We need a remote-controlled boat for our survey crews. It runs depth lines in lakes, harbours and estuaries where a manned launch is too big or too risky. Figure on 30 a year. It surveys at about 1.5 m/s for two and a half hours on a charge, and needs 5 m/s flat out to get home against a current. Drive power is 1,200 W at 24 V. Control reach should be 1 km. If a motor or a steering actuator fails it still has to come back, and if the signal drops it must cut its own drive.

It carries 4.5 kg of survey gear. The sealed instrument box is 240 x 200 mm at its base, 254 mm over its catches, and 108 mm high. The sounder has a 90 mm body, 76 mm tall, on an M20 x 1.5 stem, and must look straight down into clean water. Up top go a 190 mm satellite antenna on the usual 5/8-11 stud and two 25 mm whips, 305 and 460 mm long, with N bulkhead fittings. People will grab those whips, so allow 30 N at the tip. Keep it under 2.2 m by 0.8 m afloat and under 50 kg ready to run. Nothing longer than 1.4 m fits in our vans, and the crew puts it together on the bank by hand. Two people carry it. Rate the carrying points for 250 N each, and 300 N where the heavier end is lifted. It gets dragged over slipways and should float in 250 mm of water without touching. Salt water, sun, and IP67 when closed up.

We're a small plastics and metalwork shop. We have no room for laminating, and at this volume no hard moulds.

The designer's answer:

**What the brief loads**

Two cases govern the structure. Someone lifts the bow with 250 N, and someone lifts the after part with 300 N. Under way, 1,200 W shared between two screws is 600 W each. With about 115 W lost per drive, 485 W reaches each shaft. At 8,000 rpm that is 485/838 = 0.58 N m. If the screw is half efficient, thrust at 5 m/s is 485 x 0.5/5 = 49 N a side.

**One hull that comes apart**

A one-piece 1.4 m hull would suit the van. Its hull speed is 1.25 x √1.4 = 1.5 m/s, so it would survey on its own bow wave. Two metres gives 1.8 m/s. A catamaran inside 0.8 m gets hulls about 200 mm wide, and the instrument box doesn't fit in one. It would ride on top in the spray.

So it is a monohull, 2,000 x 720 mm over the fender, parted 1,250 mm from the transom. The main section is 1,267 mm long and the bow float about 800 mm with its tongue. All equipment sits aft of the joint, so no cable or seal crosses it. The bottom is a 12-degree vee with a flat keel pad 170 mm wide.

**Shells without moulds or laminate**

Hull and deck are ASA sheet, vacuum formed over plugs to a nominal 4 and 3.5 mm and trimmed on the router. ASA stands sun. The process wants leaning sides, so the hull flares 8 degrees and the deck leans in 15. The two meet on 13 mm bonded flanges under a bought EPDM fender. ABS stringers carry the trays, and a routed frame supports the deck beside the antenna arch.

A formed bottom isn't even: its thickness may run from 3.5 to 6 mm. The drive line therefore takes its height from one face, the outside. The skeg lies on the outer face, and the inner shaft log floats on 2.5 mm of sealant until the stern tube has lined it up.

**Joining the bow by hand**

Bolts through both bulkheads would need tools and put holes at the waterline to seal at every launch. Instead, two headed pins enter keyholes low on the closed bulkhead. The bow slides 20 mm to port, a hook on deck slides onto a spigot, and one captive knob locks it.

Lifting 250 N at the bow grip, 563 mm ahead of the pins, acts on a 186 mm height between pins and spigot. That gives 250 x 563/186 = 757 N, or 380 N a pin. With 125 N of lift 13 mm out, each pin's 6.2 mm relief sees 13 + 69 = 82 MPa before the nut's preload, which is to be set. Pins, keyhole plates, hook and socket are 316 stainless, turned or laser-cut.

**Two of everything that drives or steers**

One 1,200 W motor is simpler but strands the boat when it fails. Two motors without rudders would circle on one screw. With rudders, the 49 N at 115 mm off centre is 5.6 N m of yaw, which about 8 N on a rudder 725 mm behind the centre of mass will hold.

Each 600 W brushless motor, rated 0.6 N m, turns a 70 x 55 mm screw directly. Pitch speed is 8,000/60 x 0.055 = 7.3 m/s, so 5 m/s allows 32 per cent slip. A turned aluminium bell locates motor and bearing housing on each other, so nothing is aligned by eye.

The shaft is 6 mm 316. On its end bearings alone, 451 mm apart, it would whirl near 3,400 rpm, below running speed. Two acetal middle bushes cut the longest span to 162 mm and raise that to about 26,000. A 625 bearing takes thrust both ways. The weakest section is the 4 mm clip groove: at the 1.2 N m peak, 16 x 1,200/(π x 4³) = 95 MPa in shear, against about 118 at yield, and its sharp corners take more than that margin. The shaft must go to a stronger stainless steel, such as duplex 1.4462, then be tested in fatigue.

**Heat in a closed hull**

Each motor lies in an aluminium mount that also carries its speed controller and stands through the bottom on a wetted stainless plate. I estimate 26 K above the water at full power, to be tested.

**Rudders that come out from below**

A blade of 4,860 mm² in a 7 m/s race sees about 120 N. That acts 45 mm below the lower bush: 5.4 N m, or 110 MPa in the 7.95 mm stock. A 6 mm stock would see 255 MPa and bend. With 15 mm of the 54 mm mean chord ahead of the stock, I estimate the torque at 0.85 N m with friction, to be tested. Each servo is rated 1 N m and drives through equal 25 mm arms.

Tube, bushes, seals and rudder leave downward as one cartridge after two screws. The tube ends above the waterline.

**Openings that stay shut**

The hatch has only two latches, and a plastic lid would bow between them. An aluminium frame with a 20 mm deep rim carries gasket, latches and grip, and the cams pull on a welded upstand. The sponge is squeezed 3 mm of 10. Under 300 N, the frame's 50 mm bar sees 13.6 N m at the grip's holes, or 117 MPa in 6061-T6. A second opening under a 3 mm aluminium cover with eight thumb screws admits packs, box and sounder.

**Sounder, antennas and slipway**

The sounder hangs in an open well ahead of the screws, its face flush with the keel. An arch of 40 x 20 mm aluminium tube lifts the survey antennas clear of the deck. HDPE skids reach below rudders and screw guards. Their shoes are bonded, so no skid screw pierces the skin. Skegs, guards, shoes and rudder bosses are sintered nylon, which needs no mould for such shapes.

**Power and leads**

Two 24 V, 10 Ah nickel-metal-hydride packs each feed one drive through their own fuse and switch poles. They share only the minus bar. Either pack can supply the control board. A deck stop switch in series with the contactor's coil cuts both drives. The control board can open the same circuit when the signal drops, but its software isn't in the model yet. The packs' leads run between the stringers. The compass stands on the port side, away from them.

**Building and servicing**

Stringers, well and bulkhead go in first, then stern gear, steering and frame. The dressed deck is bonded on. Controls then drop through the hatch, and trays, packs and box through the cover's opening. Shaft seals need grease every ten hours, reached from the hatch.

**Check against the brief**

- Size: met, 2,000 x 720 mm of 2,200 x 800; longest piece 1,267 mm of 1,400.
- Assembly by hand: met, one knob and no tools.
- Mass: met, under 50 kg. The design figure is 37.5 kg; my sum of the pieces is nearer 41.6 kg, to be weighed.
- Carrying points: the metal of the bow joint stands 250 N, at 82 MPa of 205 before the pin nuts' preload, and the hatch frame 300 N, at 117 of 240; the side grips, the coaming that holds the hatch's upstand and the plastic round every grip are to be tested. With the centre of mass about 800 mm from the transom, the hatch grip carries 277 N at 37.5 kg but 308 N at 41.6. If the boat weighs in heavy, packs or box must travel separately.
- Depth: about 165 mm from soles to waterline by estimate, against 250; to be tested afloat.
- Power: met, 2 x 25 A x 24 V = 1,200 W.
- 5 m/s: to be tested. The screws push about 2 x 49 = 98 N; the drag of hull and skids is to be worked out first. Full power lasts only 10/25 h = 24 minutes.
- Endurance: to be tested; 480 Wh allows 192 W for 2.5 hours.
- Control reach: to be tested. The control aerial's tip is only about 200 mm above the water, which is the weak spot; if it falls short, the aerial must move up to the arch.
- Survey gear: met; the 241 x 201 mm cradle takes the box, the 100 mm well the sounder, and stud and N holes the antennas. Clean water under the sounder is to be tested.
- Slipway: the skids' wear and the pull on their bonded shoes are to be worked out and tested.
- Whip load: the brackets stand it, with about 60 MPa of shear under the taller whip, against 110 at yield; the deck under the arch's feet is to be tested.
- One failure: separate drives and servos leave one of each working; coming home with the other rudder jammed hard over is to be tested. Signal loss: the control board's software is to be written, then tested.
- IP67 and salt: to be tested. Exposed metal in the water is stainless steel.
- Shop and 30 a year: met; plugs only, no hard moulds or laminate.

The clip groove stays open until the stronger shaft is proven. Greasing every ten hours, or four charges, is to be put to the buyer.

design.py (build123d, millimetres) builds the pieces and their assembly, and ends with product, the parts list, where each made piece names the folder of its shop programs. Its other words: bodies: what moves as one, the first standing still; joins: how the copies of a body hold; joints: a tree, each at 0 in the pose drawn; stops: copies that meet at the end of a range; loops: pins that close a linkage; cables: drawn only; order: each copy with the way it comes from, and how far; show: about six seconds of the product at work; yearly: how many are made in a year; spec: the ratings, loads, sizes and flows of such a product; drives: what moves each axis; tools: tool points with their payload; balances: it walks, flies, swims or balances. Part 1 of 5:

FILE: design.py
"""Remotely driven hydrographic survey boat: twin screws, twin rudders, removable bow float.

x runs to starboard, y forward from the transom, z up from the soles of the skids. The boat stands in running trim, keel level.
Shells and deck fittings are drawn in the SHEER frame, whose XY plane is the seam between hull and deck. Copy 1 of a pair is the port one.
"""

import math
from functools import cache

from build123d import *


def sin(degrees):
    return math.sin(math.radians(degrees))


def cos(degrees):
    return math.cos(math.radians(degrees))


def tan(degrees):
    return math.tan(math.radians(degrees))


SIDES = (-1, 1)
UP = (Align.CENTER, Align.CENTER, Align.MIN)
DOWN = (Align.CENTER, Align.CENTER, Align.MAX)
FLIP = Rot(180, 0, 0)
CLEAR = {3: 3.4, 4: 4.5, 5: 5.5, 6: 6.6, 8: 9}  # clearance holes by thread
LEAD_IN, SMALL_LEAD_IN = 0.5, 0.3

# Hull lines
LENGTH, BEAM = 2000, 720
HULL_WALL, WALL = 4, 3.5
KEEL_Z, SEAM_Z, SHEER_ANGLE = 105, 250, 2
FLANGE, FENDER_OUT, FENDER_IN, FENDER_H = 13, 5, 10, 14
HALF_BEAM = BEAM / 2 - FLANGE - FENDER_OUT
STEM_Y = LENGTH - 2 * (FLANGE + FENDER_OUT)
BEAM_Y, SIDE_R, SIDE_TURN, BOW_R, QUARTER_R = 520, 10000, 4.2, 1900, 20
FLARE, RAKE, CHINE_R = 8, 4, 12
KEEL_HALF, DEADRISE, KNUCKLE_R = 85, 12, 60
JOINT_Y, JOINT_GAP = 1250, 3  # where the bow float parts, and the room between the two shells' ends
# y, rise of the keel, half width of the keel pad, deadrise, slope of the keel
FOREFOOT = [(1130, 0, KEEL_HALF, DEADRISE, 0), (JOINT_Y, 0, KEEL_HALF, DEADRISE, 0), (1370, 2, 75, 13, 2), (1490, 10, 58, 16, 6),
            (1610, 26, 40, 20, 10), (1730, 54, 28, 24, 17), (1850, 98, 22, 27, 24), (1980, 166, 20, 28, 32)]
# y, crown above the seam, fall of the camber at half the beam
CAMBER = [(-40, 12, 2), (130, 32, 15), (300, 40, 22), (640, 43, 26), (980, 45, 27), (1320, 51, 32), (1660, 66, 54), (2000, 68, 105)]
TUMBLEHOME, GUNWALE_R = 15, 12
HULL_ROOT_R, DECK_ROOT_R = 5, 1.5  # behind the flanges
PLINTH_H, PLINTH_RAMP, RAMP = 1, 12, 30  # flat seats for the deck fittings
SHEER = Pos(0, 0, SEAM_Z) * Rot(SHEER_ANGLE, 0, 0)
FLOOR_Z = KEEL_Z + HULL_WALL
PANEL = {s: Pos(s * KEEL_HALF, 0, KEEL_Z) * Rot(0, -s * DEADRISE, 0) for s in SIDES}  # outer face of each bottom panel
DRAIN_DEPTH = 120
DRAIN = Pos(0, DRAIN_DEPTH * tan(RAKE), -DRAIN_DEPTH) * Rot(90 + RAKE, 0, 0)
THROUGH_THREAD, THROUGH_HOLE, DRAIN_THREAD = 16, 16.5, 12  # M16 x 1.5 panel fittings

# Hatch and cover
COAMING_Z, COAMING_Y, COAMING_SIZE, COAMING_R = 49, 730, (380, 842), 62
HATCH_Y, HATCH_OPENING = 470, (310, 244)
COVER_Y, COVER_OPENING = 895, (310, 440)
OPENING_R, LID_LAP = 28, 28
GASKET_T, GASKET_SET, GASKET_LAP = 8, 5, (4, 11)  # the cover's soft sponge rubber, free and squeezed, and its edges from the opening
HATCH_GASKET_T, HATCH_GASKET_SET, HATCH_GASKET_LAP = 10, 7, (-2, 8)  # the hatch's, into which the upstand's edge sinks
COVER_T, COAMING_BLEND = 3, 12
COAMING_FRAME_T, COAMING_FRAME_IN, BRIDGE_WINDOW_Y, BRIDGE_WINDOW = 2, 4, 626, (260, 30)
UPSTAND_T, UPSTAND_H, UPSTAND_RISE, UPSTAND_PLAY = 3, 25, 8, 0.1  # lines the hatch's opening, and stands above the deck
UPSTAND_GAP, UPSTAND_BEAD = 2, 3  # sealant between it and the deck
UPSTAND_Z = COAMING_Z + UPSTAND_RISE - UPSTAND_H
HATCH_FRAME_T, HATCH_FRAME_LAP, HATCH_BAR_W = 4, (-9, 8), 50  # backs the gasket; its bar takes the handle's pull to the latches
RIM_H, RIM_T, RIM_PLAY, RIM_R = 20, 3, 2, 24  # locates and stiffens the hatch
HATCH_GAP, PAN_LAP, PAN_SLOPE, PAN_R = 4.5, 15, 75, 7.5  # the lid is a shallow pan, whose skirt hangs outside the gasket, clear of the deck
HATCH_CROWN = UPSTAND_RISE + HATCH_GASKET_SET + HATCH_FRAME_T - HATCH_GAP
HATCH_TOP = WALL + HATCH_CROWN
LATCH_X, LATCH_THREAD, LATCH_HOLE, LATCH_FLATS, LATCH_L = 119, 22, 22.5, 20.1, 30  # standard quarter-turn cut-out
CAM_L, CAM_W, CAM_T, CAM_SQUARE = 45, 19, 6, 8
CAM_Z = UPSTAND_Z - COAMING_Z - HATCH_GAP - HATCH_TOP
SCREW_LAP = 18  # the cover's screws stand outside its gasket
COVER_SCREWS = [(s * (COVER_OPENING[0] / 2 + SCREW_LAP), y) for s in SIDES for y in (-180, 0, 180)] + [(0, s * (COVER_OPENING[1] / 2 + SCREW_LAP)) for s in SIDES]
NUT_D, NUT_FLANGE, NUT_L, NUT_TAP, NUT_HOLE, NUT_PASS = 10, 14, 16.5, 10.5, 10.1, 10.5  # blind M5 deck nut, and its holes in deck and backing
NUT_GRIP = GASKET_SET + WALL + COAMING_FRAME_T
UNDER_COAMING = COAMING_Z - WALL - COAMING_FRAME_T
HATCH = Pos(0, HATCH_Y, COAMING_Z + HATCH_GAP)
HATCH_FRAME = HATCH * Pos(0, 0, HATCH_CROWN - HATCH_FRAME_T)
COVER = Pos(0, COVER_Y, COAMING_Z + GASKET_SET)

# Deck fittings
HANDLE_PITCH, HANDLE_L, HANDLE_W, HANDLE_H = 132, 154, 22, 48
HANDLE_HOLES = [(s * HANDLE_PITCH / 2, 0) for s in SIDES]
SIDE_HANDLE, TOE_IN, BOW_HANDLE_Y = (286, 1130), 4, 1810
BACKING_T, BACKING_W = 3, 22
AERIAL_AT, STOP_AT = (-150, 95), (-238, 372)
CONNECTORS_AT = [(-175, 205), (-80, 205), (-15, 205)]
COAX_THREAD, COAX_HOLE = 12, 12.5
STOP_THREAD, STOP_HOLE = 22, 22.5

# Antenna arch
ARCH_Y, ARCH_Z, ARCH_HALF, LEG_ANGLE = 280, 207, 184, 57
TUBE_W, TUBE_H, TUBE_WALL = 40, 20, 2
FOOT_Z, FOOT_TILT, FOOT_SIZE, FOOT_T, FOOT_PITCH = 25.5, 6, (32, 90), 4, 68
LEG_L = (ARCH_Z - FOOT_Z - FOOT_T * cos(FOOT_TILT)) / sin(LEG_ANGLE)
LEG_FOOT_CUT = 90 - LEG_ANGLE + FOOT_TILT
FOOT_X = ARCH_HALF + LEG_L * cos(LEG_ANGLE) - FOOT_T * sin(FOOT_TILT)
FOOT = {s: Pos(s * FOOT_X, ARCH_Y, FOOT_Z) * Rot(0, s * FOOT_TILT, 0) for s in SIDES}
FOOT_HOLES = [(0, s * FOOT_PITCH / 2) for s in SIDES]
WEEP_D, WEEP_UP = 6, 7  # drains the arch at the low corner of each leg, just above the foot's weld
WEEP = Pos(LEG_L + TUBE_H / 2 * tan(LEG_FOOT_CUT) - WEEP_UP, 0, TUBE_H / 2)
BRACKET_T, BRACKET_R, BRACKET_X, BRACKET_W, BRACKET_H, SHELF_L, TOE_X, GUSSET = 5, 7.5, 180, 48, 62, 48, 136, 14
BRACKET_BOLTS, SLEEVE_D, SLEEVE_WALL, SLEEVE_HOLE = (146, 172), 8, 1, 8.1  # sleeves keep the bolts from crushing the crossbar
WHIP_X, WHIP_OFF, WHIP_D, WHIP_L = 210, 30, 25, {-1: 305, 1: 460}
FERRULE_H, WHIP_CAP_H = 5, 18
WHIP = {s: Pos(s * WHIP_X, ARCH_Y - TUBE_W / 2 - WHIP_OFF, ARCH_Z + BRACKET_H) for s in SIDES}
STUD_D, STUD_PITCH, STUD_L = 15.875, 25.4 / 11, 16  # 5/8-11 UNC, the surveyor's antenna thread
STUD_COLLAR, STUD_COLLAR_H, STUD_TAP, STUD_RELIEF = 30, 5, 13, (12.5, 4)
STUD_ACCESS = 16  # passes the head of the stud's screw through the crossbar's lower wall
GNSS_D, GNSS_RIM, GNSS_H = 190, 32, 58
GNSS_PLUG = (0, -68, 2)  # its connector ends above the seat, and clears the crossbar as the antenna is screwed on
GNSS = Pos(0, ARCH_Y, ARCH_Z + TUBE_H / 2 + STUD_COLLAR_H)

# Bow joint
BULKHEAD_T, BOW_BULKHEAD_T, BULKHEAD_BACK = 8, 6, 6
BOND_GAP, BOND_FILM = 1, 0.05  # bulkheads and frame centre themselves in the vee of the bottom; adhesive fills the gap to sides and deck
BULKHEAD_CHINE_Z, PAD_Z, PAD_D, PAD_SUNK = -132, -170, 14, 1.5
PANELS = [(x, -34, 124, 92) for x in (-207, -69, 69, 207)] + [(0, -128, 180, 64)]  # middle and size of the pockets that lighten both bulkheads
PANEL_SKIN, VENT_AT, VENT_THREAD, VENT_HOLE, BEAD = 3.5, (69, -10), 12, 12.5, 4
LOCK_Y, LOCK_Z, SOCKET_FLANGE_D, SOCKET_LEAD_IN, SOCKET_L, SOCKET_TAP = 1200, 51, 28, 2, 25, 21
SOCKET_SHANK, SOCKET_HOLE, SOCKET_BACKING = 6, 16.1, (52, 40)  # the plain shank bears in deck and backing
SOCKET_RELIEF, PIN_RELIEF = (13.5, 2.5), (6.2, 3)  # diameter and width behind a thread
SPIGOT_D, SPIGOT_H, GUIDE_BORE, GUIDE_DEPTH = 12, 2.5, 8.5, 6.5
SPINDLE_GUIDE, SPINDLE_NECK, SPINDLE_THREAD_L, SPINDLE_CONE, SPINDLE_COLLAR_Z = 8.4, 6, 10, 18, 7
KNOB_BORE, KNOB_DEPTH, KNOB_PIN_D, KNOB_PIN_Z = 8, 15, 3, 8
UNLOCK_TURNS, LOCK_PITCH, KEEPER_D, KEEPER_Z = 3, 1.25, 3, -3.6  # the keeper stands in the spindle's neck
NECK_Z = (KEEPER_Z - KEEPER_D / 2 - UNLOCK_TURNS * LOCK_PITCH, KEEPER_Z + KEEPER_D / 2 + 0.4)
TONGUE_T, TONGUE_W, TONGUE_BOLT_Y, TONGUE_SEAT_Z, TONGUE_PITCH = 5, 32, 1322, 53.4, 36
HOOK_D, HOOK_OFF, HOOK_SLOT, HOOK_THROAT, HOOK_FLARE = 38, 3, SPIGOT_D + 0.2, 4, 25
HOOK_AT, HOOK_SEAT = (0, LOCK_Y - TONGUE_BOLT_Y), HOOK_SLOT + 2 * (TONGUE_T - SPIGOT_H)
TONGUE_HOLES = [(0, s * TONGUE_PITCH / 2) for s in SIDES]
TONGUE_SEAT = Pos(0, TONGUE_BOLT_Y, TONGUE_SEAT_Z)
TONGUE = TONGUE_SEAT * Pos(0, 0, GASKET_SET)  # on two deck nuts
SOCKET_FLANGE = TONGUE_SEAT_Z + GASKET_SET - LOCK_Z
LOCK = Pos(0, LOCK_Y, LOCK_Z + SOCKET_FLANGE)  # the top of the socket's flange
PIN_X, PIN_Z, PIN_SHIFT = 150, -126, 20  # the keyholes lie level, so the pins carry the bow both up and down
PIN_FLATS, PIN_NECK, PIN_HEAD, PIN_HEAD_H, PIN_SHANK, PIN_PLAY = 19, 10, 18, 3.7, 20, 0.3
PIN_LAND, PIN_CONE = 13, 1.5  # the head's back is flat to the land, and coned outside it
KEYHOLE_T, KEYHOLE_SIZE, KEYHOLE_D, KEYHOLE_THROAT = 3, (60, 56), 19.5, 5
KEYHOLE_BOLTS = [(PIN_SHIFT / 2 + a * 21, b * 20) for a in SIDES for b in SIDES]
PIN_STAND = 2 * BULKHEAD_BACK - KEYHOLE_T - PIN_PLAY
PIN_NECK_Z = PIN_STAND + KEYHOLE_T + 2 * PIN_PLAY
BULKHEAD = Pos(0, JOINT_Y - BULKHEAD_BACK, 0) * Rot(90, 0, 0)  # forward face; local z points aft
BOW_BULKHEAD = Pos(0, JOINT_Y + BULKHEAD_BACK + BOW_BULKHEAD_T, 0) * Rot(90, 0, 0)

# Inner structure and skids
FRAME_Y, FRAME_T, FRAME_CHINE_Z = 222, 6, -90
FRAME = Pos(0, FRAME_Y + FRAME_T, 0) * Rot(90, 0, 0)
FRAME_WINDOW = [(160, -200), (160, -106), (285, -80), (296, -8), (150, 6)]
STRINGER_X, STRINGER_T, STRINGER_Y, STEP_Y = 70, 8, 35, 900
SHELF_Z, TRAY_Z = 200, 135
LIGHTENING, LIGHTENING_SIZE = (170, 320, 470, 625, 780), (126, 54)
SKID_U, SKID_T, SKID_Y, SKID_RAIL, SKID_ROUND = 110, 10, 20, 28, 4
SKID_H = SKID_ROUND + (KEEL_Z - SKID_ROUND + (SKID_U - SKID_T / 2 + SKID_ROUND) * sin(DEADRISE)) / cos(DEADRISE)
SHOES, SHOE_FLANGE, SHOE_BODY = (170, 620, 1070), (-105, 85, 56), (-88, 68, 22)  # middles; aft end, forward end and width
SHOE_ROOT, SHOE_H, SHOE_PLAY, SHOE_BOLT_Z = 5, 27, 0.4, -16
SHOE_PIPS, PIP_D, PIP_H = (-75, 65), 4, 0.8  # pegs that stand in blind drillings in the skin
LEG_W, LEG_RAKE, SKID_GROWTH = 100, 38, 2  # the end legs slide in their shoes as the skid warms
PILOT = {3.5: 2.8, 4.2: 3.3}  # pilot holes for tapping screws
PILOT_DEPTH = {3.5: 16, 4.2: 14}

# Drive lines; the places _S run forward along the shaft from the middle of the screw
SHAFT_X, PROP_Y, PROP_Z, SHAFT_ANGLE = 115, 140, 62, 10
DRIVE = {s: Pos(s * SHAFT_X, PROP_Y, PROP_Z) * Rot(SHAFT_ANGLE - 90, 0, 0) for s in SIDES}
PROP_D, PROP_PITCH, HUB_D, HUB_HALF = 70, 55, 15, 11
PROP_BLADE = [(5, 9, 3), (9, 15, 2.8), (14, 22, 2.4), (22, 28, 1.8), (29, 23, 1.3), (33, 13, 1), (PROP_D / 2 - 0.2, 4, 0.8)]  # radius, chord, thickness
SHAFT_D, JOURNAL_D, TAIL_D, TAIL_S, TAIL_SHOULDER_S, DRIVE_PIN_S, DRIVE_PIN_D = 6, 5, 5, -21, -HUB_HALF - 0.1, 9, 2  # the nut seats on the shoulder, and leaves the pin unloaded
BEARING_S, BEARING_D, BEARING_W = 469, 16, 5  # 625
SHIM_D, SHIM_T, SPACER_L = 8, 0.5, 4
JOURNAL_S = BEARING_S - SHIM_T
SHAFT_END_S, FLAT_DEPTH, FLAT_L, TAIL_RELIEF = 494, 0.5, 11, (3.9, 1.5)
CLIP_S, CLIP_GROOVE_D, CLIP_GROOVE_W = BEARING_S + BEARING_W + SPACER_L, 4, 0.8  # DIN 6799 4, clear of the housing's end
STERN_TUBE_D, STERN_TUBE_BORE, STERN_TUBE_S = 12, 9.6, (15, 450)
BUSH_PRESS, BUSH_L, TAIL_SEAT, TAIL_BORE, TAIL_FLANGE = 0.1, 10, 9.8, 6.3, 3  # a bush's bore closes by its press; the screw's hub keeps the tail bush in
STEADY_D, STEADY_BORE, STEADY_L, STEADIES = 9.4, 6.1, 12, 2  # the middle bushes keep the shaft's first whirl above 25 000 rpm
GREASE_WAY = (2, 3.65)  # width, and reach from the axis, of the groove in each of the shaft's bushes
LINER_D, LINER_BORE, LINER_PLAY = 9.525, 7.938, 0.5  # 3/8 x 5/16 inch tube
LINER_L = (STERN_TUBE_S[1] - STERN_TUBE_S[0] - BUSH_L - STEADIES * STEADY_L - LINER_PLAY) / (STEADIES + 1)
LINER_S = [STERN_TUBE_S[0] + BUSH_L + k * (LINER_L + STEADY_L) for k in range(STEADIES + 1)]
HOUSING_D, HOUSING_S, HOUSING_SOCKET, HOUSING_THROAT = 24, (435, 477), 12.1, 7
COLLAR_D, COLLAR_S, COLLAR_PLAY, COLLAR_TAP = 40, 468, 0.04, 7.2  # the shroud's pilot
COLLAR_SCREW_S = (COLLAR_S + HOUSING_S[1]) / 2
SEAL_D, SEAL_W, SEAL_S = (12, 14), 4, (452, 463.5)  # each seal has its own shoulder
NIPPLE_S = (SEAL_S[0] + SEAL_W + SEAL_S[1]) / 2
SUPPORT_BORE, SUPPORT_T = 10, 1.2  # DIN 988 support ring between the inner seal and the bearing's outer ring
SUPPORT_S = BEARING_S - SUPPORT_T
CIRCLIP_D, CIRCLIP_W = 16.8, 1.1  # DIN 472 16
COUPLING_D, COUPLING_S, COUPLING_L, COUPLING_HUB, COUPLING_GAP = 20, 484, 30, 10, 1
MOTOR_S, MOTOR_D, MOTOR_L, MOTOR_SHAFT_D, MOTOR_SHAFT_L, MOTOR_PILOT, MOTOR_PCD = 528, 50, 80, 6, 24, 16, 30
MOTOR_HOLES = [(a * MOTOR_PCD / 2 * cos(45), b * MOTOR_PCD / 2 * sin(45)) for a in SIDES for b in SIDES]
SET_SCREWS_S = (COUPLING_S + COUPLING_HUB / 2, COUPLING_S + COUPLING_L - COUPLING_HUB / 2)
SHROUD_D, SHROUD_BORE, SHROUD_END, SHROUD_ACCESS = 44, 38.5, 6, 10
GUARD_BORE, GUARD_D, GUARD_S, GUARD_HUB, GUARD_PLAY, SPOKE_T = 75, 84, (-16, 28), 24, 0.3, 4
FORK_T, FORK_L, FORK_R = 2.5, 18, (11, 29)
GUARD_BOLT = Pos(0, -sum(FORK_R) / 2, GUARD_S[1] + 10) * Rot(0, 90, 0)
BOSS_D, BOSS_BORE, BOSS_S, FIN_T = 19, 12.4, 17, 9
FORK_W = FIN_T + GUARD_PLAY + 2 * FORK_T
SKEG_Y, SKEG_W, SKEG_ROOT, SKEG_SCREWS, POD_SIZE = (163, 485), 32, 7, (210, 270), (12, 34, 18)
LOG_Y, LOG_W, LOG_T, SLOT_PLAY = (362, 576), 34, 4, 0.3
LOG_BED, LOG_BED_BACK = 2.5, 2  # adhesive sealant under the log, which takes up a bottom of 3.5 to 6 mm, and its edge from the slot
SHAFT_SLOT_Y, SHAFT_SLOT_W = (382, 500), 15
SHAFT_U = (SHAFT_X - KEEL_HALF) / cos(DEADRISE)  # the shaft's line, measured up the panel
SKIN_Z = KEEL_Z + SHAFT_U * sin(DEADRISE)  # the outside of the bottom on that line

# Cooling: each motor lies in an aluminium mount that carries its speed controller, and stands through the bottom on a wetted plate
MOUNT_W, MOUNT_L, MOUNT_TOP, MOUNT_BORE, MOUNT_NECK, MOUNT_NECK_H = 60, 50, 30, 50.1, 40, 22
MOUNT_S, MOUNT_WINDOW, MOUNT_TAP = MOTOR_S + MOUNT_L / 2, (46, 58), 10
COOLING_SIZE, COOLING_T, COOLING_BED = (68, 96), 1.5, 1  # the bed of sealant lets the mount settle on the motor
COOLING_HOLES = [(a * 12, b * 13) for a in SIDES for b in SIDES]
MOUNT_SLOPE = math.degrees(math.asin(sin(SHAFT_ANGLE) * cos(DEADRISE)))  # between shaft and bottom panel
MOUNT_ROLL = math.degrees(math.atan(tan(DEADRISE) / cos(SHAFT_ANGLE)))
MOUNT_H = ((PROP_Z + MOUNT_S * sin(SHAFT_ANGLE) - SKIN_Z) * cos(DEADRISE) + COOLING_BED) / cos(MOUNT_SLOPE)
MOUNT = {s: DRIVE[s] * Pos(0, 0, MOUNT_S) * Rot(0, 0, -s * MOUNT_ROLL) for s in SIDES}
MOUNT_SOLE = Pos(0, MOUNT_H, 0) * Rot(-90 - MOUNT_SLOPE, 0, 0)  # local z points into the water
ESC_SIZE, ESC_HOLES, ESC_POLE, ESC_POSTS_Y, PHASES = (58, 40, 22), [(-23, 0), (23, 0)], 11, -12, (-9, 0, 9)
ESC_SEAT = Pos(0, -MOUNT_TOP, (ESC_SIZE[1] - MOUNT_L) / 2) * Rot(90, 0, 0)
MOTOR_SOCKET = (0, -MOTOR_D / 2 - 9, MOTOR_L - 10)

# Steering
RUDDER_Y, RUDDER_RANGE, RUDDER_STOP = 75, 35, 40
BLADE_T, BLADE_CHORD, BLADE_H, BLADE_LEAD, BLADE_SLOT = 3, 60, 90, 19, 68
STOCK_D, STOCK_BORE, RUDDER_PLAY = 7.95, 8, 0.3
RUDDER_TUBE_D, RUDDER_TUBE_Z, RUDDER_TUBE_BORE, GLAND_D, GLAND_L = 16, (107, 207), 8.5, 10.5, 12
TUBE_GROOVE, TUBE_GROOVE_Z = (13, 2.7), 16  # for an O-ring 13 x 2
RUDDER_FLANGE, RUDDER_BORE = 2, 8.2  # blade and clip keep the bushes in
RETAINER_T, RETAINER_SIZE, RETAINER_HOLES = 2, (37, 20), [(-13, 0), (13, 0)]  # two screws from below hold rudder, tube, bushes and seals in the boat
RUDDER_BOSS_D, RUDDER_SEAT, BOSS_SPIGOT, BOSS_FOOT_H, BOSS_INSERT_DEPTH = 23, 16.1, 20, 16, 10
BOSS_FLANGE, BOSS_FLANGE_T, BOSS_FLANGE_OFF = (56, 44), 4, 3
RUDDER_BOSS_Z = SKIN_Z + HULL_WALL / cos(DEADRISE)
BLADE_Z = RUDDER_TUBE_Z[0] - RETAINER_T - RUDDER_FLANGE - RUDDER_PLAY
STOCK_Z, STOCK_CLIP_Z, STOCK_GROOVE = BLADE_Z - BLADE_SLOT, RUDDER_TUBE_Z[1] + RUDDER_FLANGE, (6, 0.75)  # DIN 6799 6
TILLER_Z, TILLER_T, TILLER_HUB, TILLER_W, ARM = STOCK_CLIP_Z + 2, 10, 24, 10, 25
TILLER_SQUARE, SQUARE_PLAY, STOCK_TAPER = 6, 0.04, 2
ARM_Z = TILLER_Z + TILLER_T
STOCK_L = ARM_Z + STOCK_TAPER - STOCK_Z
SERVO_Y, SERVO_SIZE, SERVO_OFF = 372, (20, 40), 10  # under the hatch
SERVO_HOLES = [(a * 5, SERVO_OFF + b * 24) for a in SIDES for b in SIDES]  # standard servo, 48 x 10
BED_T, BED_SIZE, BED_LAP = 4, (70, 66), 7
BED_SCREWS = [SERVO_Y + SERVO_OFF + b * 24 for b in SIDES]
LINK_L, LINK_T, LINK_W, LINK_BORE = SERVO_Y - RUDDER_Y, 4, 10, 5.5
EYE_BORE, EYE_FLANGE, EYE_FLANGE_T = 4.04, 9.5, 0.75  # flanged plain bush 4 x 5.5 x 4 in each eye
LINK_Z = ARM_Z + EYE_FLANGE_T
TILLER_PIN_D, TILLER_PIN_L = 4, 20  # its grooved half stands in the tiller; the link's aft eye only drops over the plain half
FINGER_X, FINGER_W, FINGER_PLAY = 93, 14, 1.5  # a finger of the frame stands over each link, and keeps it on its pin
FINGER_Z = (LINK_Z + LINK_T + FINGER_PLAY - SEAM_Z) / cos(SHEER_ANGLE) - FRAME_Y * tan(SHEER_ANGLE)
LINK_SWING = 6  # degrees inboard, until a link is clear of its finger
STEERING_T, STEERING_SIZE, STEERING_WINDOW, STEERING_SCREWS = 6, (280, 64), (108, 36), (52, 98)
HORN_T, HORN_TOP, SPLINE_D, SPLINE_TOP = 4.4, 17, 5.9, 15.5
POST_D, POST_L, POST_R = 6, 16, 15.4  # shoulder screws: two stop a tiller, and all three keep it in place while its rudder is out
POST_ANGLE = RUDDER_STOP + math.degrees(math.asin((TILLER_W + POST_D) / 2 / POST_R))
POSTS = [(s * (SHAFT_X - POST_R * cos(a)), RUDDER_Y + POST_R * sin(a)) for s in SIDES for a in (-POST_ANGLE, POST_ANGLE, 180)]
RUDDER = {s: Pos(s * SHAFT_X, RUDDER_Y, 0) for s in SIDES}
SERVO = {s: Pos(s * SHAFT_X, SERVO_Y, ARM_Z - HORN_TOP) for s in SIDES}

# Control plate; it drops straight through the hatch, with its stem between the servos. Each unit has its middle and its two screws
SHEET_T, BEND_R = 2, 2
CONTROL_W, CONTROL_Y, CONTROL_STEM, CONTROL_STEM_Y, CONTROL_SCREWS = 300, (420, 586), 116, 352, (427, 579)
CONTROL_Z = SHELF_Z + SHEET_T
GREASE_NOTCH = (24, 18)  # lets the gun reach each nipple from the hatch
LUG_T, CLINCH_HOLE = 4, 5.4
FUSE_AT, FUSE_SIZE, FUSE_LUG = (0, 554), (78, 44, 28), (46, 0)
ISOLATOR_AT, ISOLATOR_SIZE, ISOLATOR_LUG = (0, 474), (56, 52, 34), (35, 0)
CONTACTOR_AT, CONTACTOR_SIZE, CONTACTOR_LUG = (0, 396), (56, 44, 52), (35, 0)
RECEIVER_AT, RECEIVER_SIZE, RECEIVER_LUG = (-84, 470), (30, 48, 16), (22, 0)
PILOT_AT, PILOT_SIZE, PILOT_LUG, PILOT_SOCKETS, COMPASS_SOCKET_Y = (-105, 536), (38, 64, 18), (26, 0), (2, 13), -20
HOLDER_AT, HOLDER_SIZE, HOLDER_LUG = (-124, 440), (22, 26, 18), (17, 0)
UNITS = [(FUSE_AT, FUSE_LUG), (ISOLATOR_AT, ISOLATOR_LUG), (CONTACTOR_AT, CONTACTOR_LUG), (RECEIVER_AT, RECEIVER_LUG), (PILOT_AT, PILOT_LUG), (HOLDER_AT, HOLDER_LUG)]
TERMINAL_Z, TERMINAL_L = 12, 10
PLUS_POLE, MINUS_IN, MINUS_OUT, TAP, SIGNAL_POLE = 7, 19, 31, 19, 7  # terminals, from a unit's middle
BOARD_AT, BOARD_SIZE, BOARD_R, BOARD_T = (102, 503), (110, 76), 3, 1.6
BOARD_SEAT = Pos(*BOARD_AT, CONTROL_Z) * Rot(0, 0, 90)
POWER_SOCKETS = {"supply": (22, 29), "stop": (-44, 10), "coil": (-44, 29)}  # three poles; the others have four
SIGNAL_SOCKETS = {"port controller": (-22, 29), "starboard controller": (44, 29), "port servo": (-44, -29), "starboard servo": (44, -29), "receiver": (-44, -10), "autopilot": (-22, -29)}
SOCKETS = {**POWER_SOCKETS, **SIGNAL_SOCKETS}
HOOD_PLAY, HOOD_WALL, HOOD_RIM, HOOD_H, HOOD_GASKET_T, HOOD_GASKET_SET = 2, 2.5, 5, 22, 3, 2  # the board's cover; its lugs set the gasket's squeeze
HOOD_LUGS = [(a * 66, b * 22) for a in SIDES for b in SIDES]
HOOD_SOCKET_D, HOOD_SOCKET_H, HOOD_THREAD, HOOD_HOLE, HOOD_THREAD_L = 15, 13, 10, 10.6, 8  # M8 sockets to IEC 61076-2-104, soldered on the board; neck M10 x 0.75
HOOD_PLUG_THREAD, HOOD_PLUG_DEPTH, HOOD_PLUG_H, HOOD_PLUG_BORE = 8, 5, 26, 4.2
CONTACT_Z = HOOD_THREAD_L - HOOD_PLUG_DEPTH - 1
SOLDER_LEG_D, SOLDER_LEG_L, SOLDER_LEG_PITCH, SOLDER_LEG_HOLE = 2.4, 3, 12.5, 3  # two on each socket's shell
ROOF = BOARD_SEAT * Pos(0, 0, HOOD_H - HOOD_WALL)  # its underside
BOARD = ROOF * Pos(0, 0, -HOOD_SOCKET_H - BOARD_T)
LAMP_AT, PIPE_D, PIPE_HOLE, PIPE_L = (-9, 13), 5, 5.2, 13  # a light pipe shows the board's lamp on the cover
UNIT_SCREWS = [(x + s * a, y + s * b) for (x, y), (a, b) in UNITS for s in SIDES] + [(BOARD_AT[0] - y, BOARD_AT[1] + x) for x, y in HOOD_LUGS]

# The compass stands on the frame's port leg, 280 mm from the nearest power lead
COMPASS_AT, COMPASS_SIZE, COMPASS_LUG = (-308, -44), (34, 24, 16), (24, 0)
COMPASS_SEAT = Pos(*COMPASS_AT) * FLIP * Rot(0, 0, 90)  # on the frame; local z points forward
COMPASS_HOLES = [COMPASS_SEAT * Pos(s * COMPASS_LUG[0], 0) for s in SIDES]

# Batteries, instrument box and sounder
LIP_H, LIP_NOTCH, TRAY_PLAY = 18, 6, 1
BOX_Y, BOX_SIZE, BOX_FEET, CRADLE_SCREWS = 802, (240, 200, 104), 4, (725, 880)
BOX = Pos(0, BOX_Y, SHELF_Z + SHEET_T)
BOX_SOCKETS, POSITION_SOCKET, BOX_SOCKET_Z, SOUNDER_SOCKET = (-100, -75, -50), -25, 48, (30, 68)
WELL_Y = 1000
TRAY_WINDOW, CRADLE_WINDOW = (44, 52), (110, 160)
PACK_X, PACK_SIZE, TRAY_SCREWS = 116, (68, 170, 136), (935, 1065)
PACK = {s: Pos(s * PACK_X, WELL_Y, TRAY_Z + SHEET_T) * Rot(0, 0, 90 - 90 * s) for s in SIDES}
PACK_PLUG_Y, PACK_PLUG_Z, PLUG_SIZE, PLUG_GRIP = 68, 112, (22, 22, 11), 0.06
STRAP_W, STRAP_T = 25, 1.2
WELL_BORE, WELL_D, WELL_FLANGE, WELL_H, WELL_SPIGOT, WELL_FOOT, WELL_TOP = 100, 110, 128, 95, 106, 6, 12
WELL_PCD, WELL_SCREWS, INSERT_HOLE = 117, 6, 5
ADAPTER_T, ADAPTER_SPIGOT, ADAPTER_PLAY, ADAPTER_GROOVE, ADAPTER_GROOVE_Z = 10, 21, 0.2, (95.2, 4), -8  # groove for an O-ring 95 x 3
ADAPTER_RECESS, ADAPTER_FLOOR_Z = 84, -10
SOUNDER_D, SOUNDER_H, STEM_D, STEM_L, SOUNDER_SEAL, SOUNDER_SET = 90, 76, 20, 36, (44, 2), 1.7
STEM_HOLE = STEM_D + 0.5
WELL = Pos(0, WELL_Y, FLOOR_Z)
ADAPTER = WELL * Pos(0, 0, WELL_H)
SOUNDER = ADAPTER * Pos(0, 0, -ADAPTER_SPIGOT - SOUNDER_SET)

# Cable clips: one on each stringer for a pack's leads, two under the coaming for the coaxial leads, one on the port side for the compass's
CLIP_SIZE, CLIP_WALL, CLIP_ROOM = (16, 18), 1.2, (13.6, 6)
CLIP_MIDDLE = CLIP_WALL + CLIP_ROOM[1] / 2
PACK_CLIP = {s: Pos(s * (STRINGER_X - STRINGER_T / 2), 800, 187) * Rot(0, -s * 90, 0) for s in SIDES}
COAX_CLIPS = [SHEER * Pos(-178, y, UNDER_COAMING) * Rot(0, 180, 0) for y in (545, 400)]
SIDE_CLIP_DEPTH, SIDE_CLIP_TURN = 50, 0.6  # under the seam, and degrees aft along the side's arc
SIDE_CLIP = (SHEER * Pos(SIDE_R - HALF_BEAM, BEAM_Y) * Rot(0, 0, SIDE_CLIP_TURN) * Pos(SIDE_CLIP_DEPTH * tan(FLARE) - SIDE_R, 0, -SIDE_CLIP_DEPTH)
             * Rot(0, 90 - FLARE, 0) * Pos(0, 0, HULL_WALL))


# ---------------------------------------------------------------- The skin

def across(y):
    """The plane square to the keel at y; its normal points aft."""
    return Plane((0, y, 0), (1, 0, 0), (0, -1, 0))


def sheer_line(inset=0.0, aft=None, corner=None):
    """The plan of the hull at the seam, drawn in by inset (at the transom by aft): tangent arcs for side, bow and nose."""
    aft = inset if aft is None else aft
    side, ray = Vector(HALF_BEAM - SIDE_R, BEAM_Y), Vector(cos(SIDE_TURN), sin(SIDE_TURN))
    bow = side + ray * (SIDE_R - BOW_R)
    ahead = STEM_Y - bow.Y
    nose_r = (BOW_R**2 - bow.X**2 - ahead**2) / (2 * (BOW_R - ahead))
    nose = Vector(0, STEM_Y - nose_r)
    quarter = Vector(side.X + math.sqrt((SIDE_R - inset) ** 2 - (BEAM_Y - aft) ** 2), aft)
    shoulder = side + ray * (SIDE_R - inset)
    cheek = nose + (nose - bow).normalized() * (nose_r - inset)
    with BuildSketch() as plan:
        with BuildLine():
            RadiusArc(quarter, shoulder, inset - SIDE_R)
            RadiusArc(shoulder, cheek, inset - BOW_R)
            ThreePointArc(cheek, (0, STEM_Y - inset), (-cheek.X, cheek.Y))
            RadiusArc((-cheek.X, cheek.Y), (-shoulder.X, shoulder.Y), inset - BOW_R)
            RadiusArc((-shoulder.X, shoulder.Y), (-quarter.X, aft), inset - SIDE_R)
            Line((-quarter.X, aft), quarter)
        make_face()
        fillet(plan.vertices().group_by(Axis.Y)[0], corner or QUARTER_R - inset)
    return plan.sketch


def vee(y, rise, pad, deadrise, slope, wall):
    """A section of all that lies above the bottom, one wall inside it."""
    reach, top = BEAM / 2 + 20, 700
    lift, panel_lift = wall / cos(slope), wall * math.hypot(1, tan(slope), tan(deadrise))
    half, z = pad - (panel_lift - lift) / tan(deadrise), KEEL_Z + rise + lift
    edge = z + (reach - half) * tan(deadrise)
    with BuildSketch(across(y)) as cut:
        Polygon((-half, z), (half, z), (reach, edge), (reach, top), (-reach, top), (-reach, edge), align=None)
        fillet(cut.vertices().group_by(Axis.Y)[0], KNUCKLE_R - wall)
    return cut.sketch


def chine(solid):
    """The sharp edges under the seam where the bottom meets the sides and the transom."""
    found = []
    for edge in solid.edges():
        normals = [face.normal_at(edge @ 0.5) for face in solid.faces() if edge in face.edges()]
        if edge.bounding_box().max.Z < 0 and normals[0].dot(normals[-1]) < cos(18) and not any(n.Y > cos(5) or -n.Y > cos(3) for n in normals):
            found.append(edge)
    return found


@cache
def hull_body(wall, bow=False):
    """The solid hull under the seam, one wall inside the skin; it runs on past the bow joint."""
    with BuildPart() as bottom:
        if bow:
            loft([vee(*row, wall) for row in FOREFOOT])
        else:
            extrude(vee(-30, 0, KEEL_HALF, DEADRISE, 0, wall), amount=-(JOINT_Y + 120))
    with BuildPart() as body:
        loft([Pos(0, 0, -d) * sheer_line(wall / cos(FLARE) + d * tan(FLARE), wall / cos(RAKE) + d * tan(RAKE), QUARTER_R - wall) for d in (-10, 220)], ruled=True)
        add(SHEER.inverse() * bottom.part, mode=Mode.INTERSECT)
        fillet(chine(body.part), CHINE_R - wall)
    return body.part


def camber(y, crown, fall):
    half, low = BEAM / 2, -150
    with BuildSketch(across(y)) as cut:
        with BuildLine():
            ThreePointArc((-half, crown - fall), (0, crown), (half, crown - fall))
            Polyline((half, crown - fall), (half, low), (-half, low), (-half, crown - fall))
        make_face()
    return cut.sketch


@cache
def deck_body(wall):
    """The solid cambered deck from transom to stem, one wall inside the skin."""
    with BuildPart() as top:
        loft([camber(y, crown - wall, fall) for y, crown, fall in CAMBER])
    with BuildPart() as body:
        loft([Pos(0, 0, h) * sheer_line(wall / cos(TUMBLEHOME) + h * tan(TUMBLEHOME), corner=QUARTER_R - wall) for h in (-20, 80)], ruled=True)
        add(top.part, mode=Mode.INTERSECT)
        fillet(crown_face(body.part).edges(), GUNWALE_R - wall)
    return body.part


def crown_face(solid):
    return max((face for face in solid.faces() if face.center().Z > 0), key=lambda face: face.area)


@cache
def seat(x, y, fore_and_aft=False):
    """The top of a plinth that lies tangent to the deck at x, y."""
    face = crown_face(deck_body(0))
    point = face.find_intersection_points(Axis((x, y, 0), (0, 0, 1)))[0][0]
    normal = face.normal_at(point)
    along = normal.cross(Vector(1, 0, 0)) if fore_and_aft else Vector(0, 1, 0).cross(normal)
    return Plane(point + normal * PLINTH_H, along, normal).location


def plinth(size, radius, depth, wall, ramp=PLINTH_RAMP):
    """A flat-topped rise with ramps all round, its top at z = 0, one wall inside the skin."""
    grown = [(-wall - d, d / tan(ramp) - wall * tan(ramp / 2)) for d in (0, depth)]
    with BuildPart() as rise:
        for z, g in grown:
            with BuildSketch(Plane.XY.offset(z)):
                RectangleRounded(size[0] + 2 * g, size[1] + 2 * g, radius + g)
        loft(ruled=True)
    return rise.part


def side_handle_seat(side):
    return seat(side * SIDE_HANDLE[0], SIDE_HANDLE[1], True) * Rot(0, 0, side * TOE_IN)


def deck_plinths(wall, bow=False):
    handle = (HANDLE_L + 12, HANDLE_W + 8)
    if bow:
        return [seat(0, BOW_HANDLE_Y, True) * plinth(handle, 10, 5, wall), TONGUE_SEAT * plinth((TONGUE_W + 10, TONGUE_PITCH + TONGUE_W + 10), 18, 5, wall)]
    return [Pos(0, LOCK_Y, LOCK_Z) * plinth([size + 3 for size in SOCKET_BACKING], 18, 4, wall),
            seat(*STOP_AT) * plinth((52, 52), 24, 2, wall),
            seat(*AERIAL_AT) * plinth((48, 48), 22, 2, wall),
            *[seat(*at) * plinth((32, 32), 14, 2, wall) for at in CONNECTORS_AT],
            *[FOOT[s] * plinth((FOOT_SIZE[0] + 8, FOOT_SIZE[1] + 8), 12, 2.2, wall) for s in SIDES],
            *[side_handle_seat(s) * plinth(handle, 10, 1.6, wall) for s in SIDES]]


def coaming(wall):
    with BuildPart() as rise:
        with Locations((0, COAMING_Y, COAMING_Z)):
            add(plinth(COAMING_SIZE, COAMING_R, 20, wall, RAMP))
        fillet(rise.edges().group_by(Axis.Z)[-1], COAMING_BLEND - wall)
    return rise.part


@cache
def raised_deck(wall, bow=False):
    """The solid deck with its coaming and plinths."""
    with BuildPart() as body:
        add(deck_body(wall))
        if not bow:
            add(coaming(wall))
        add(deck_plinths(wall, bow))
    return body.part


def flanged(body, low, high, root, radius, width=FLANGE):
    """A body with a flange between two heights, blended into it at the height root."""
    with BuildPart() as brimmed:
        add(body)
        extrude(Pos(0, 0, low) * sheer_line(-width), amount=high - low)
        back = [face for face in brimmed.faces().filter_by(GeomType.PLANE) if abs(face.center().Z - root) < 1e-3 and face.inner_wires()]
        fillet(back[0].inner_wires()[0].edges(), radius)
    return brimmed.part


def shell(outer, inner, up, bow):
    """The skin between two bodies, above (up = 1) or below the seam, ahead of or behind the bow joint."""
    with BuildPart() as skin:
        add(outer)
        add(inner, mode=Mode.SUBTRACT)
        split(bisect_by=Plane.XY, keep=Keep.TOP if up > 0 else Keep.BOTTOM)
        split(bisect_by=joint_plane(bow), keep=Keep.BOTTOM if bow else Keep.TOP)
    return skin.part


@cache
def hull_room(bow):
    return flanged(hull_body(HULL_WALL, bow), 0, 12, 0, HULL_ROOT_R + HULL_WALL, FLANGE + 2)


def hull_shell(bow):
    return shell(flanged(hull_body(0, bow), -HULL_WALL, HULL_WALL / 2, -HULL_WALL, HULL_ROOT_R), hull_room(bow), -1, bow)


def deck_shell(bow):
    return shell(flanged(raised_deck(0, bow), 0, WALL, WALL, DECK_ROOT_R), raised_deck(WALL, bow), 1, bow)


def joint_plane(bow):
    return across(JOINT_Y + (JOINT_GAP if bow else -JOINT_GAP) / 2)


def in_sheer(place):
    return SHEER.inverse() * place


def bore(places, d, depth=2 * WALL):
    """Drills the piece being built along each place's z, depth to either side of it."""
    with Locations(*places):
        Cylinder(d / 2, 2 * depth, mode=Mode.SUBTRACT)


def drills(holes):
    """The room that the drills take, for a list of (diameter, places)."""
    with BuildPart() as drill_set:
        for d, places in holes:
            with Locations(*places):
                Cylinder(d / 2, 5 * HULL_WALL)
    return drill_set.solids()


def lid_outline(opening, more=0.0):
    with BuildSketch() as outline:
        RectangleRounded(opening[0] + 2 * more, opening[1] + 2 * more, OPENING_R + more)
    return outline.sketch


def shoe_places():
    return [PANEL[s] * Pos(s * SKID_U, y, 0) for s in SIDES for y in SHOES]


def dimple_places():
    """The blind drill points that locate the skids' shoes, each on the outer face with z pointing out."""
    return [in_sheer(p * Pos(0, y) * FLIP) for p in shoe_places() for y in SHOE_PIPS]


def drill_point(d):
    return turned((0, 0), (d, 0), (d, -PIP_H), (0, -PIP_H - d / 2 * tan(31)))


def skeg_screw_places():
    return [PANEL[s] * Pos(s * SHAFT_U, y, 0) for s in SIDES for y in SKEG_SCREWS]


def hull_holes():
    """Diameter and places of the holes that are drilled in the hull, each place on the outer face with z pointing out."""
    return [(CLEAR[4], [in_sheer(p * FLIP) for p in skeg_screw_places()]), (THROUGH_HOLE, [DRAIN])]


def in_plan(place):
    return in_sheer(place).position.X, in_sheer(place).position.Y


def hull_openings():
    """The well's mouth, the slots for stern tubes and rudder bosses, and the windows for the motor mounts, seen square to the seam."""
    aft, fore = (in_plan(Pos(0, y, RUDDER_BOSS_Z))[1] for y in SHAFT_SLOT_Y)
    with BuildSketch() as openings:
        with Locations(in_plan(WELL * Pos(0, 0, -HULL_WALL / 2))):
            Circle(WELL_SPIGOT / 2 + 0.5)
        with Locations(*[(s * SHAFT_X, (aft + fore) / 2) for s in SIDES]):
            SlotOverall(fore - aft, SHAFT_SLOT_W, rotation=90)
        with Locations(*[in_plan(RUDDER[s] * Pos(0, 0, SKIN_Z + HULL_WALL / 2)) for s in SIDES]):
            SlotOverall(*(size + 2 * SLOT_PLAY for size in RETAINER_SIZE))
        with Locations(*[in_plan(MOUNT[s] * MOUNT_SOLE * Pos(0, 0, -COOLING_BED - HULL_WALL / 2)) for s in SIDES]):
            RectangleRounded(*MOUNT_WINDOW, 6)
    return openings.sketch


def deck_holes(bow=False):
    """Diameter and places of the holes that are drilled in the deck or the bow deck."""
    if bow:
        return [(CLEAR[6], [seat(0, BOW_HANDLE_Y, True) * Pos(*p) for p in HANDLE_HOLES]), (NUT_HOLE, [TONGUE_SEAT * Pos(*p) for p in TONGUE_HOLES])]
    return [(CLEAR[5], [FOOT[s] * Pos(*p) for s in SIDES for p in FOOT_HOLES]),
            (CLEAR[6], [side_handle_seat(s) * Pos(*p) for s in SIDES for p in HANDLE_HOLES]),
            (NUT_HOLE, [Pos(x, COVER_Y + y, COAMING_Z) for x, y in COVER_SCREWS]),
            (COAX_HOLE, [seat(*at) for at in (AERIAL_AT, *CONNECTORS_AT)]),
            (SOCKET_HOLE, [Pos(0, LOCK_Y, LOCK_Z)]),
            (STOP_HOLE, [seat(*STOP_AT)])]


def deck_openings(gap=UPSTAND_GAP):
    """The hatch's opening clears its upstand by the gap."""
    with BuildSketch() as openings:
        add(Pos(0, HATCH_Y) * lid_outline(HATCH_OPENING, UPSTAND_T + gap))
        add(Pos(0, COVER_Y) * lid_outline(COVER_OPENING))
    return openings.sketch


def make_hull():
    with BuildPart() as hull:
        add(hull_shell(False))
        extrude(hull_openings(), amount=SEAM_Z, dir=(0, 0, -1), mode=Mode.SUBTRACT)
        add(drills(hull_holes()), mode=Mode.SUBTRACT)
        add([p * drill_point(PIP_D) for p in dimple_places()], mode=Mode.SUBTRACT)
    return hull.part


def make_deck():
    with BuildPart() as deck:
        add(deck_shell(False))
        extrude(deck_openings(), amount=2 * COAMING_Z, mode=Mode.SUBTRACT)
        add(drills(deck_holes()), mode=Mode.SUBTRACT)
    return deck.part


def make_bow_hull():
    return hull_shell(True)


def make_bow_deck():
    with BuildPart() as deck:
        add(deck_shell(True))
        add(drills(deck_holes(True)), mode=Mode.SUBTRACT)
    return deck.part


def make_fender(bow=False):
    """Rubber U profile over both flanges."""
    with BuildPart() as fender:
        extrude(sheer_line(-FLANGE - FENDER_OUT), amount=FENDER_H / 2, both=True)
        fillet(fender.edges().filter_by(Plane.XY), FENDER_OUT)
        extrude(sheer_line(FENDER_IN - FLANGE), amount=FENDER_H, both=True, mode=Mode.SUBTRACT)
        extrude(Pos(0, 0, -HULL_WALL - 0.1) * sheer_line(-FLANGE - 0.2), amount=HULL_WALL + WALL + 0.2, mode=Mode.SUBTRACT)
        split(bisect_by=joint_plane(bow), keep=Keep.BOTTOM if bow else Keep.TOP)
    return fender.part


# ---------------------------------------------------------------- Hatch and cover

def latch_hole():
    with BuildSketch() as hole:
        Circle(LATCH_HOLE / 2)
        Rectangle(2 * LATCH_HOLE, LATCH_FLATS, mode=Mode.INTERSECT)
    return hole.sketch


def hatch_panel(wall):
    with BuildPart() as pan:
        with Locations((0, 0, HATCH_TOP)):
            add(plinth([size + 2 * PAN_LAP for size in HATCH_OPENING], OPENING_R + PAN_LAP, HATCH_CROWN + 1, wall, PAN_SLOPE))
        fillet(pan.edges().group_by(Axis.Z)[-1], PAN_R - wall)
    return pan.part


def make_hatch():
    with BuildPart() as hatch:
        extrude(lid_outline(HATCH_OPENING, LID_LAP), amount=WALL)
        add(hatch_panel(0))
        add(hatch_panel(WALL), mode=Mode.SUBTRACT)
        bore([Pos(*p, HATCH_TOP) for p in HANDLE_HOLES], CLEAR[6])
        for s in SIDES:
            extrude(Pos(s * LATCH_X, 0) * latch_hole(), amount=2 * HATCH_TOP, mode=Mode.SUBTRACT)
    return hatch.part


def hoop(inside, radius, t, height):
    """A strip on edge, rolled round four corners and welded shut."""
    with BuildPart() as ring:
        with BuildSketch():
            RectangleRounded(inside[0] + 2 * t, inside[1] + 2 * t, radius + t)
            RectangleRounded(*inside, radius, mode=Mode.SUBTRACT)
        extrude(amount=height)
    return ring.part

def rim_inside():
    return [size - 2 * (RIM_PLAY + RIM_T) for size in HATCH_OPENING]


def make_hatch_rim():
    """Welded under the hatch's frame, it holds the gasket's long runs straight"""
    return hoop(rim_inside(), RIM_R, RIM_T, RIM_H)


def make_upstand():
    """Welded into the coaming frame. It keeps the deck's water from the opening; the gasket seals on its upper edge, and the cams pull on its lower"""
    return hoop(HATCH_OPENING, OPENING_R, UPSTAND_T, UPSTAND_H)


def make_upstand_sealant():
    """Fills the gap to the deck, and ends in a bead on it; z = 0 is the deck"""
    with BuildPart() as bead:
        extrude(lid_outline(HATCH_OPENING, UPSTAND_T + UPSTAND_GAP), amount=-WALL)
        extrude(lid_outline(HATCH_OPENING, UPSTAND_T + UPSTAND_GAP + UPSTAND_BEAD), amount=UPSTAND_BEAD, taper=45)
        extrude(lid_outline(HATCH_OPENING, UPSTAND_T), amount=UPSTAND_RISE, both=True, mode=Mode.SUBTRACT)
    return bead.part


def make_hatch_frame():
    """With its rim it carries gasket, latches and handle, so that the plastic lid only keeps the water off"""
    with BuildSketch() as windows:
        add(lid_outline(HATCH_OPENING, HATCH_FRAME_LAP[0]))
        Rectangle(HATCH_OPENING[0], HATCH_BAR_W, mode=Mode.SUBTRACT)
        fillet(windows.vertices().filter_by_position(Axis.Y, -HATCH_BAR_W, HATCH_BAR_W), 12)
    with BuildPart() as frame:
        with BuildSketch():
            add(lid_outline(HATCH_OPENING, HATCH_FRAME_LAP[1]))
            add(windows.sketch, mode=Mode.SUBTRACT)
            with GridLocations(2 * LATCH_X, 0, 2, 1):
                add(latch_hole(), mode=Mode.SUBTRACT)
            with Locations(*HANDLE_HOLES):
                Circle(CLEAR[6] / 2, mode=Mode.SUBTRACT)
        extrude(amount=HATCH_FRAME_T)
    return frame.part


def gasket(opening, lap, t):
    """Stuck to its lid, and drawn unsqueezed."""
    with BuildPart() as ring:
        extrude(lid_outline(opening, lap[1]), amount=t)
        extrude(lid_outline(opening, lap[0]), amount=t, mode=Mode.SUBTRACT)
    return ring.part


def make_hatch_gasket():
    return gasket(HATCH_OPENING, HATCH_GASKET_LAP, HATCH_GASKET_T)


def make_cover_gasket():
    return gasket(COVER_OPENING, GASKET_LAP, GASKET_T)


def make_cover():
    with BuildPart() as cover:
        extrude(lid_outline(COVER_OPENING, LID_LAP), amount=COVER_T)
        bore([Pos(*p) for p in COVER_SCREWS], CLEAR[6])
    return cover.part


def make_coaming_frame():
    """Bonded under the coaming, it carries the hatch's upstand and keeps the cover's seat flat"""
    with BuildPart() as frame:
        with BuildSketch():
            with Locations((0, COAMING_Y)):
                RectangleRounded(*(size - 2 * COAMING_FRAME_IN for size in COAMING_SIZE), COAMING_R - COAMING_FRAME_IN)
            add(deck_openings(UPSTAND_PLAY), mode=Mode.SUBTRACT)
            with Locations((0, BRIDGE_WINDOW_Y)):
                SlotOverall(*BRIDGE_WINDOW, mode=Mode.SUBTRACT)
        extrude(amount=COAMING_FRAME_T)
        bore([Pos(x, COVER_Y + y) for x, y in COVER_SCREWS], NUT_PASS)
    return frame.part


def make_deck_nut():
    """Blind, and bonded in from below; its top, at z = 0, is the stop that sets the squeeze of the cover's gasket"""
    c = LEAD_IN
    with BuildPart() as nut:
        add(turned((0, 0), (NUT_D - 2 * c, 0), (NUT_D, -c), (NUT_D, -NUT_GRIP), (NUT_FLANGE, -NUT_GRIP), (NUT_FLANGE, -NUT_L), (0, -NUT_L)))
        add(FLIP * blind_thread(5, NUT_TAP, 0.8), mode=Mode.SUBTRACT)
    return nut.part


def backing(pitch, hole, t=BACKING_T):
    """A plate that spreads two bolts' pull under the deck"""
    with BuildPart() as plate:
        with BuildSketch():
            SlotCenterToCenter(pitch, BACKING_W)
            with GridLocations(pitch, 0, 2, 1):
                Circle(hole / 2, mode=Mode.SUBTRACT)
        extrude(amount=t)
    return plate.part


def make_handle_backing():
    return backing(HANDLE_PITCH, CLEAR[6])


def make_foot_backing():
    return backing(FOOT_PITCH, CLEAR[5])


def make_tongue_backing():
    return backing(TONGUE_PITCH, NUT_PASS, COAMING_FRAME_T)


def make_socket_backing():
    """Bonded under the deck, to spread the bow's pull on the lock"""
    with BuildPart() as plate:
        with BuildSketch():
            RectangleRounded(*SOCKET_BACKING, 17)
            Circle(SOCKET_HOLE / 2 + 0.05, mode=Mode.SUBTRACT)
        extrude(amount=BACKING_T)
    return plate.part


# ---------------------------------------------------------------- Antenna arch

def mitred_tube(start, end, start_cut, end_cut):
    """Box tube along x; each cut leans so that the top face is the longer one for a positive angle."""
    a, b = TUBE_H / 2 * tan(start_cut), TUBE_H / 2 * tan(end_cut)
    with BuildPart() as tube:
        with BuildSketch(Plane.YZ.offset(start - TUBE_H)):
            RectangleRounded(TUBE_W, TUBE_H, TUBE_WALL + 1)
            RectangleRounded(TUBE_W - 2 * TUBE_WALL, TUBE_H - 2 * TUBE_WALL, 1, mode=Mode.SUBTRACT)
        extrude(amount=end - start + 2 * TUBE_H)
        with BuildSketch(Plane.XZ):
            Polygon((start + 2 * a, -TUBE_H), (end - 2 * b, -TUBE_H), (end + 2 * b, TUBE_H), (start - 2 * a, TUBE_H), align=None)
        extrude(amount=TUBE_W, both=True, mode=Mode.INTERSECT)
    return tube.part


def make_crossbar():
    with BuildPart() as bar:
        add(mitred_tube(-ARCH_HALF, ARCH_HALF, LEG_ANGLE / 2, LEG_ANGLE / 2))
        bore([Pos(0, 0, TUBE_H / 2)], CLEAR[8])
        bore([Pos(0, 0, -TUBE_H / 2)], STUD_ACCESS)
        bore([Pos(s * x, 0, 0) * Rot(90, 0, 0) for s in SIDES for x in BRACKET_BOLTS], SLEEVE_HOLE, TUBE_W)
    return bar.part


def make_crossbar_sleeve():
    return sleeve(SLEEVE_D, SLEEVE_D - 2 * SLEEVE_WALL, TUBE_W, 0)


def make_arch_leg():
    with BuildPart() as leg:
        add(mitred_tube(0, LEG_L, LEG_ANGLE / 2, LEG_FOOT_CUT))
        bore([WEEP], WEEP_D)
    return leg.part


def make_arch_foot():
    with BuildPart() as foot:
        with BuildSketch():
            RectangleRounded(*FOOT_SIZE, 8)
            with Locations(*FOOT_HOLES):
                Circle(CLEAR[5] / 2, mode=Mode.SUBTRACT)
            Circle(CLEAR[5] / 2, mode=Mode.SUBTRACT)  # vent for welding and stoving
        extrude(amount=FOOT_T)
    return foot.part


def bracket_toe():
    """Corners of the toe that is bolted to the crossbar, with its gusset."""
    return [(BRACKET_X, TUBE_H / 2 + GUSSET), (BRACKET_X - 2 * GUSSET, TUBE_H / 2), (TOE_X, TUBE_H / 2), (TOE_X, -TUBE_H / 2)]


def make_starboard_bracket():
    """The web lies on the crossbar's aft face, at y = 0; the shelf is folded aft."""
    t, low = BRACKET_T, -TUBE_H / 2
    with BuildPart() as bracket:
        with BuildSketch(Plane.YZ.offset(BRACKET_X)) as profile:
            Polygon((0, low), (0, BRACKET_H), (-SHELF_L, BRACKET_H), (-SHELF_L, BRACKET_H - t), (-t, BRACKET_H - t), (-t, low), align=None)
            fillet(profile.vertices().sort_by_distance((0, BRACKET_H))[0], BRACKET_R + t)
            fillet(profile.vertices().sort_by_distance((-t, BRACKET_H - t))[0], BRACKET_R)
        extrude(amount=BRACKET_W, dir=(1, 0, 0))
        with BuildSketch(Plane.XZ):
            Polygon(*bracket_toe(), (BRACKET_X, low), align=None)
        extrude(amount=t, dir=(0, -1, 0))
        bore([Pos(WHIP_X, -WHIP_OFF, BRACKET_H)], THROUGH_HOLE)  # N connector's panel hole
        bore([Pos(x, 0, 0) * Rot(90, 0, 0) for x in BRACKET_BOLTS], CLEAR[5])
    return bracket.part


def mirrored(shape):
    with BuildPart() as other_hand:
        add(shape)
        mirror(about=Plane.YZ, mode=Mode.REPLACE)
    return other_hand.part


def make_port_bracket():
    return mirrored(make_starboard_bracket())


def turned(*corners):
    """A body of revolution about z through (diameter, z) corners."""
    with BuildPart() as body:
        with BuildSketch(Plane.XZ):
            Polygon(*[(d / 2, z) for d, z in corners], align=None)
        revolve(axis=Axis.Z)
    return body.part


def blind_thread(d, depth, pitch):
    """A tapped hole from z = 0 along +z, with the tap drill's room and point beyond it."""
    core, deep = round(d - pitch, 1), depth + 3 * pitch
    return turned((0, 0), (d, 0), (d, depth), (core, depth), (core, deep), (0, deep + core / 2 * tan(31)))


def make_antenna_stud():
    top, neck, root, c = STUD_COLLAR_H + STUD_L, STUD_RELIEF[0], STUD_COLLAR_H + STUD_RELIEF[1], LEAD_IN
    with BuildPart() as stud:
        add(turned((0, 0), (STUD_COLLAR - 2 * c, 0), (STUD_COLLAR, c), (STUD_COLLAR, STUD_COLLAR_H - c), (STUD_COLLAR - 2 * c, STUD_COLLAR_H),
                   (neck, STUD_COLLAR_H), (neck, root), (STUD_D, root), (STUD_D, top - 1.5), (STUD_D - 3, top), (0, top)))
        add(blind_thread(8, STUD_TAP, 1.25), mode=Mode.SUBTRACT)
    return stud.part


# ---------------------------------------------------------------- Bulkheads, frame, stringers, skids

def section_at(y, hull, deck, level):
    """A hull's body below a level and a deck's above it, cut at y and seen from aft."""
    halves = []
    for body, keep in ((hull, Keep.BOTTOM), (deck, Keep.TOP)):
        with BuildPart() as half:
            add(body)
            split(bisect_by=Plane.XY.offset(level), keep=keep)
            split(bisect_by=across(y), keep=Keep.TOP)
        halves.append(across(y).to_local_coords(half.faces().filter_by(Plane.XZ).sort_by(Axis.Y)[-1]))
    with BuildSketch() as section:
        add(halves)
    return section.sketch


def room_section(y, back=0.0, bow=False, gap=BOND_GAP):
    """The inside of hull and deck at y, less the bond line and what bottom and deck close in by over the length back, let down into the vee."""
    closing = back * tan(SHEER_ANGLE)
    below, above = HULL_WALL + gap + closing, WALL + gap + 0.7 * closing
    crossing = (below / cos(FLARE) - above / cos(TUMBLEHOME)) / (tan(FLARE) + tan(TUMBLEHOME))  # where the two insides meet
    return Pos(0, BOND_FILM - BOND_GAP) * section_at(y, hull_body(below, bow), deck_body(above), crossing)


def bulkhead_outline(bow):
    if bow:
        return room_section(JOINT_Y + BULKHEAD_BACK + BOW_BULKHEAD_T, BOW_BULKHEAD_T, True)
    return room_section(JOINT_Y - BULKHEAD_BACK, BULKHEAD_T)


def shell_section(y):
    return section_at(y, hull_room(False), deck_body(WALL), 0)


def bond_line(y, outline, chine_z):
    """The gap between a plate and the shells at y, from chine to chine over the top."""
    with BuildSketch() as gap:
        add(shell_section(y))
        add(outline, mode=Mode.SUBTRACT)
        with Locations((0, chine_z)):
            Rectangle(BEAM, SEAM_Z, align=(Align.CENTER, Align.MAX), mode=Mode.SUBTRACT)
    return gap.sketch
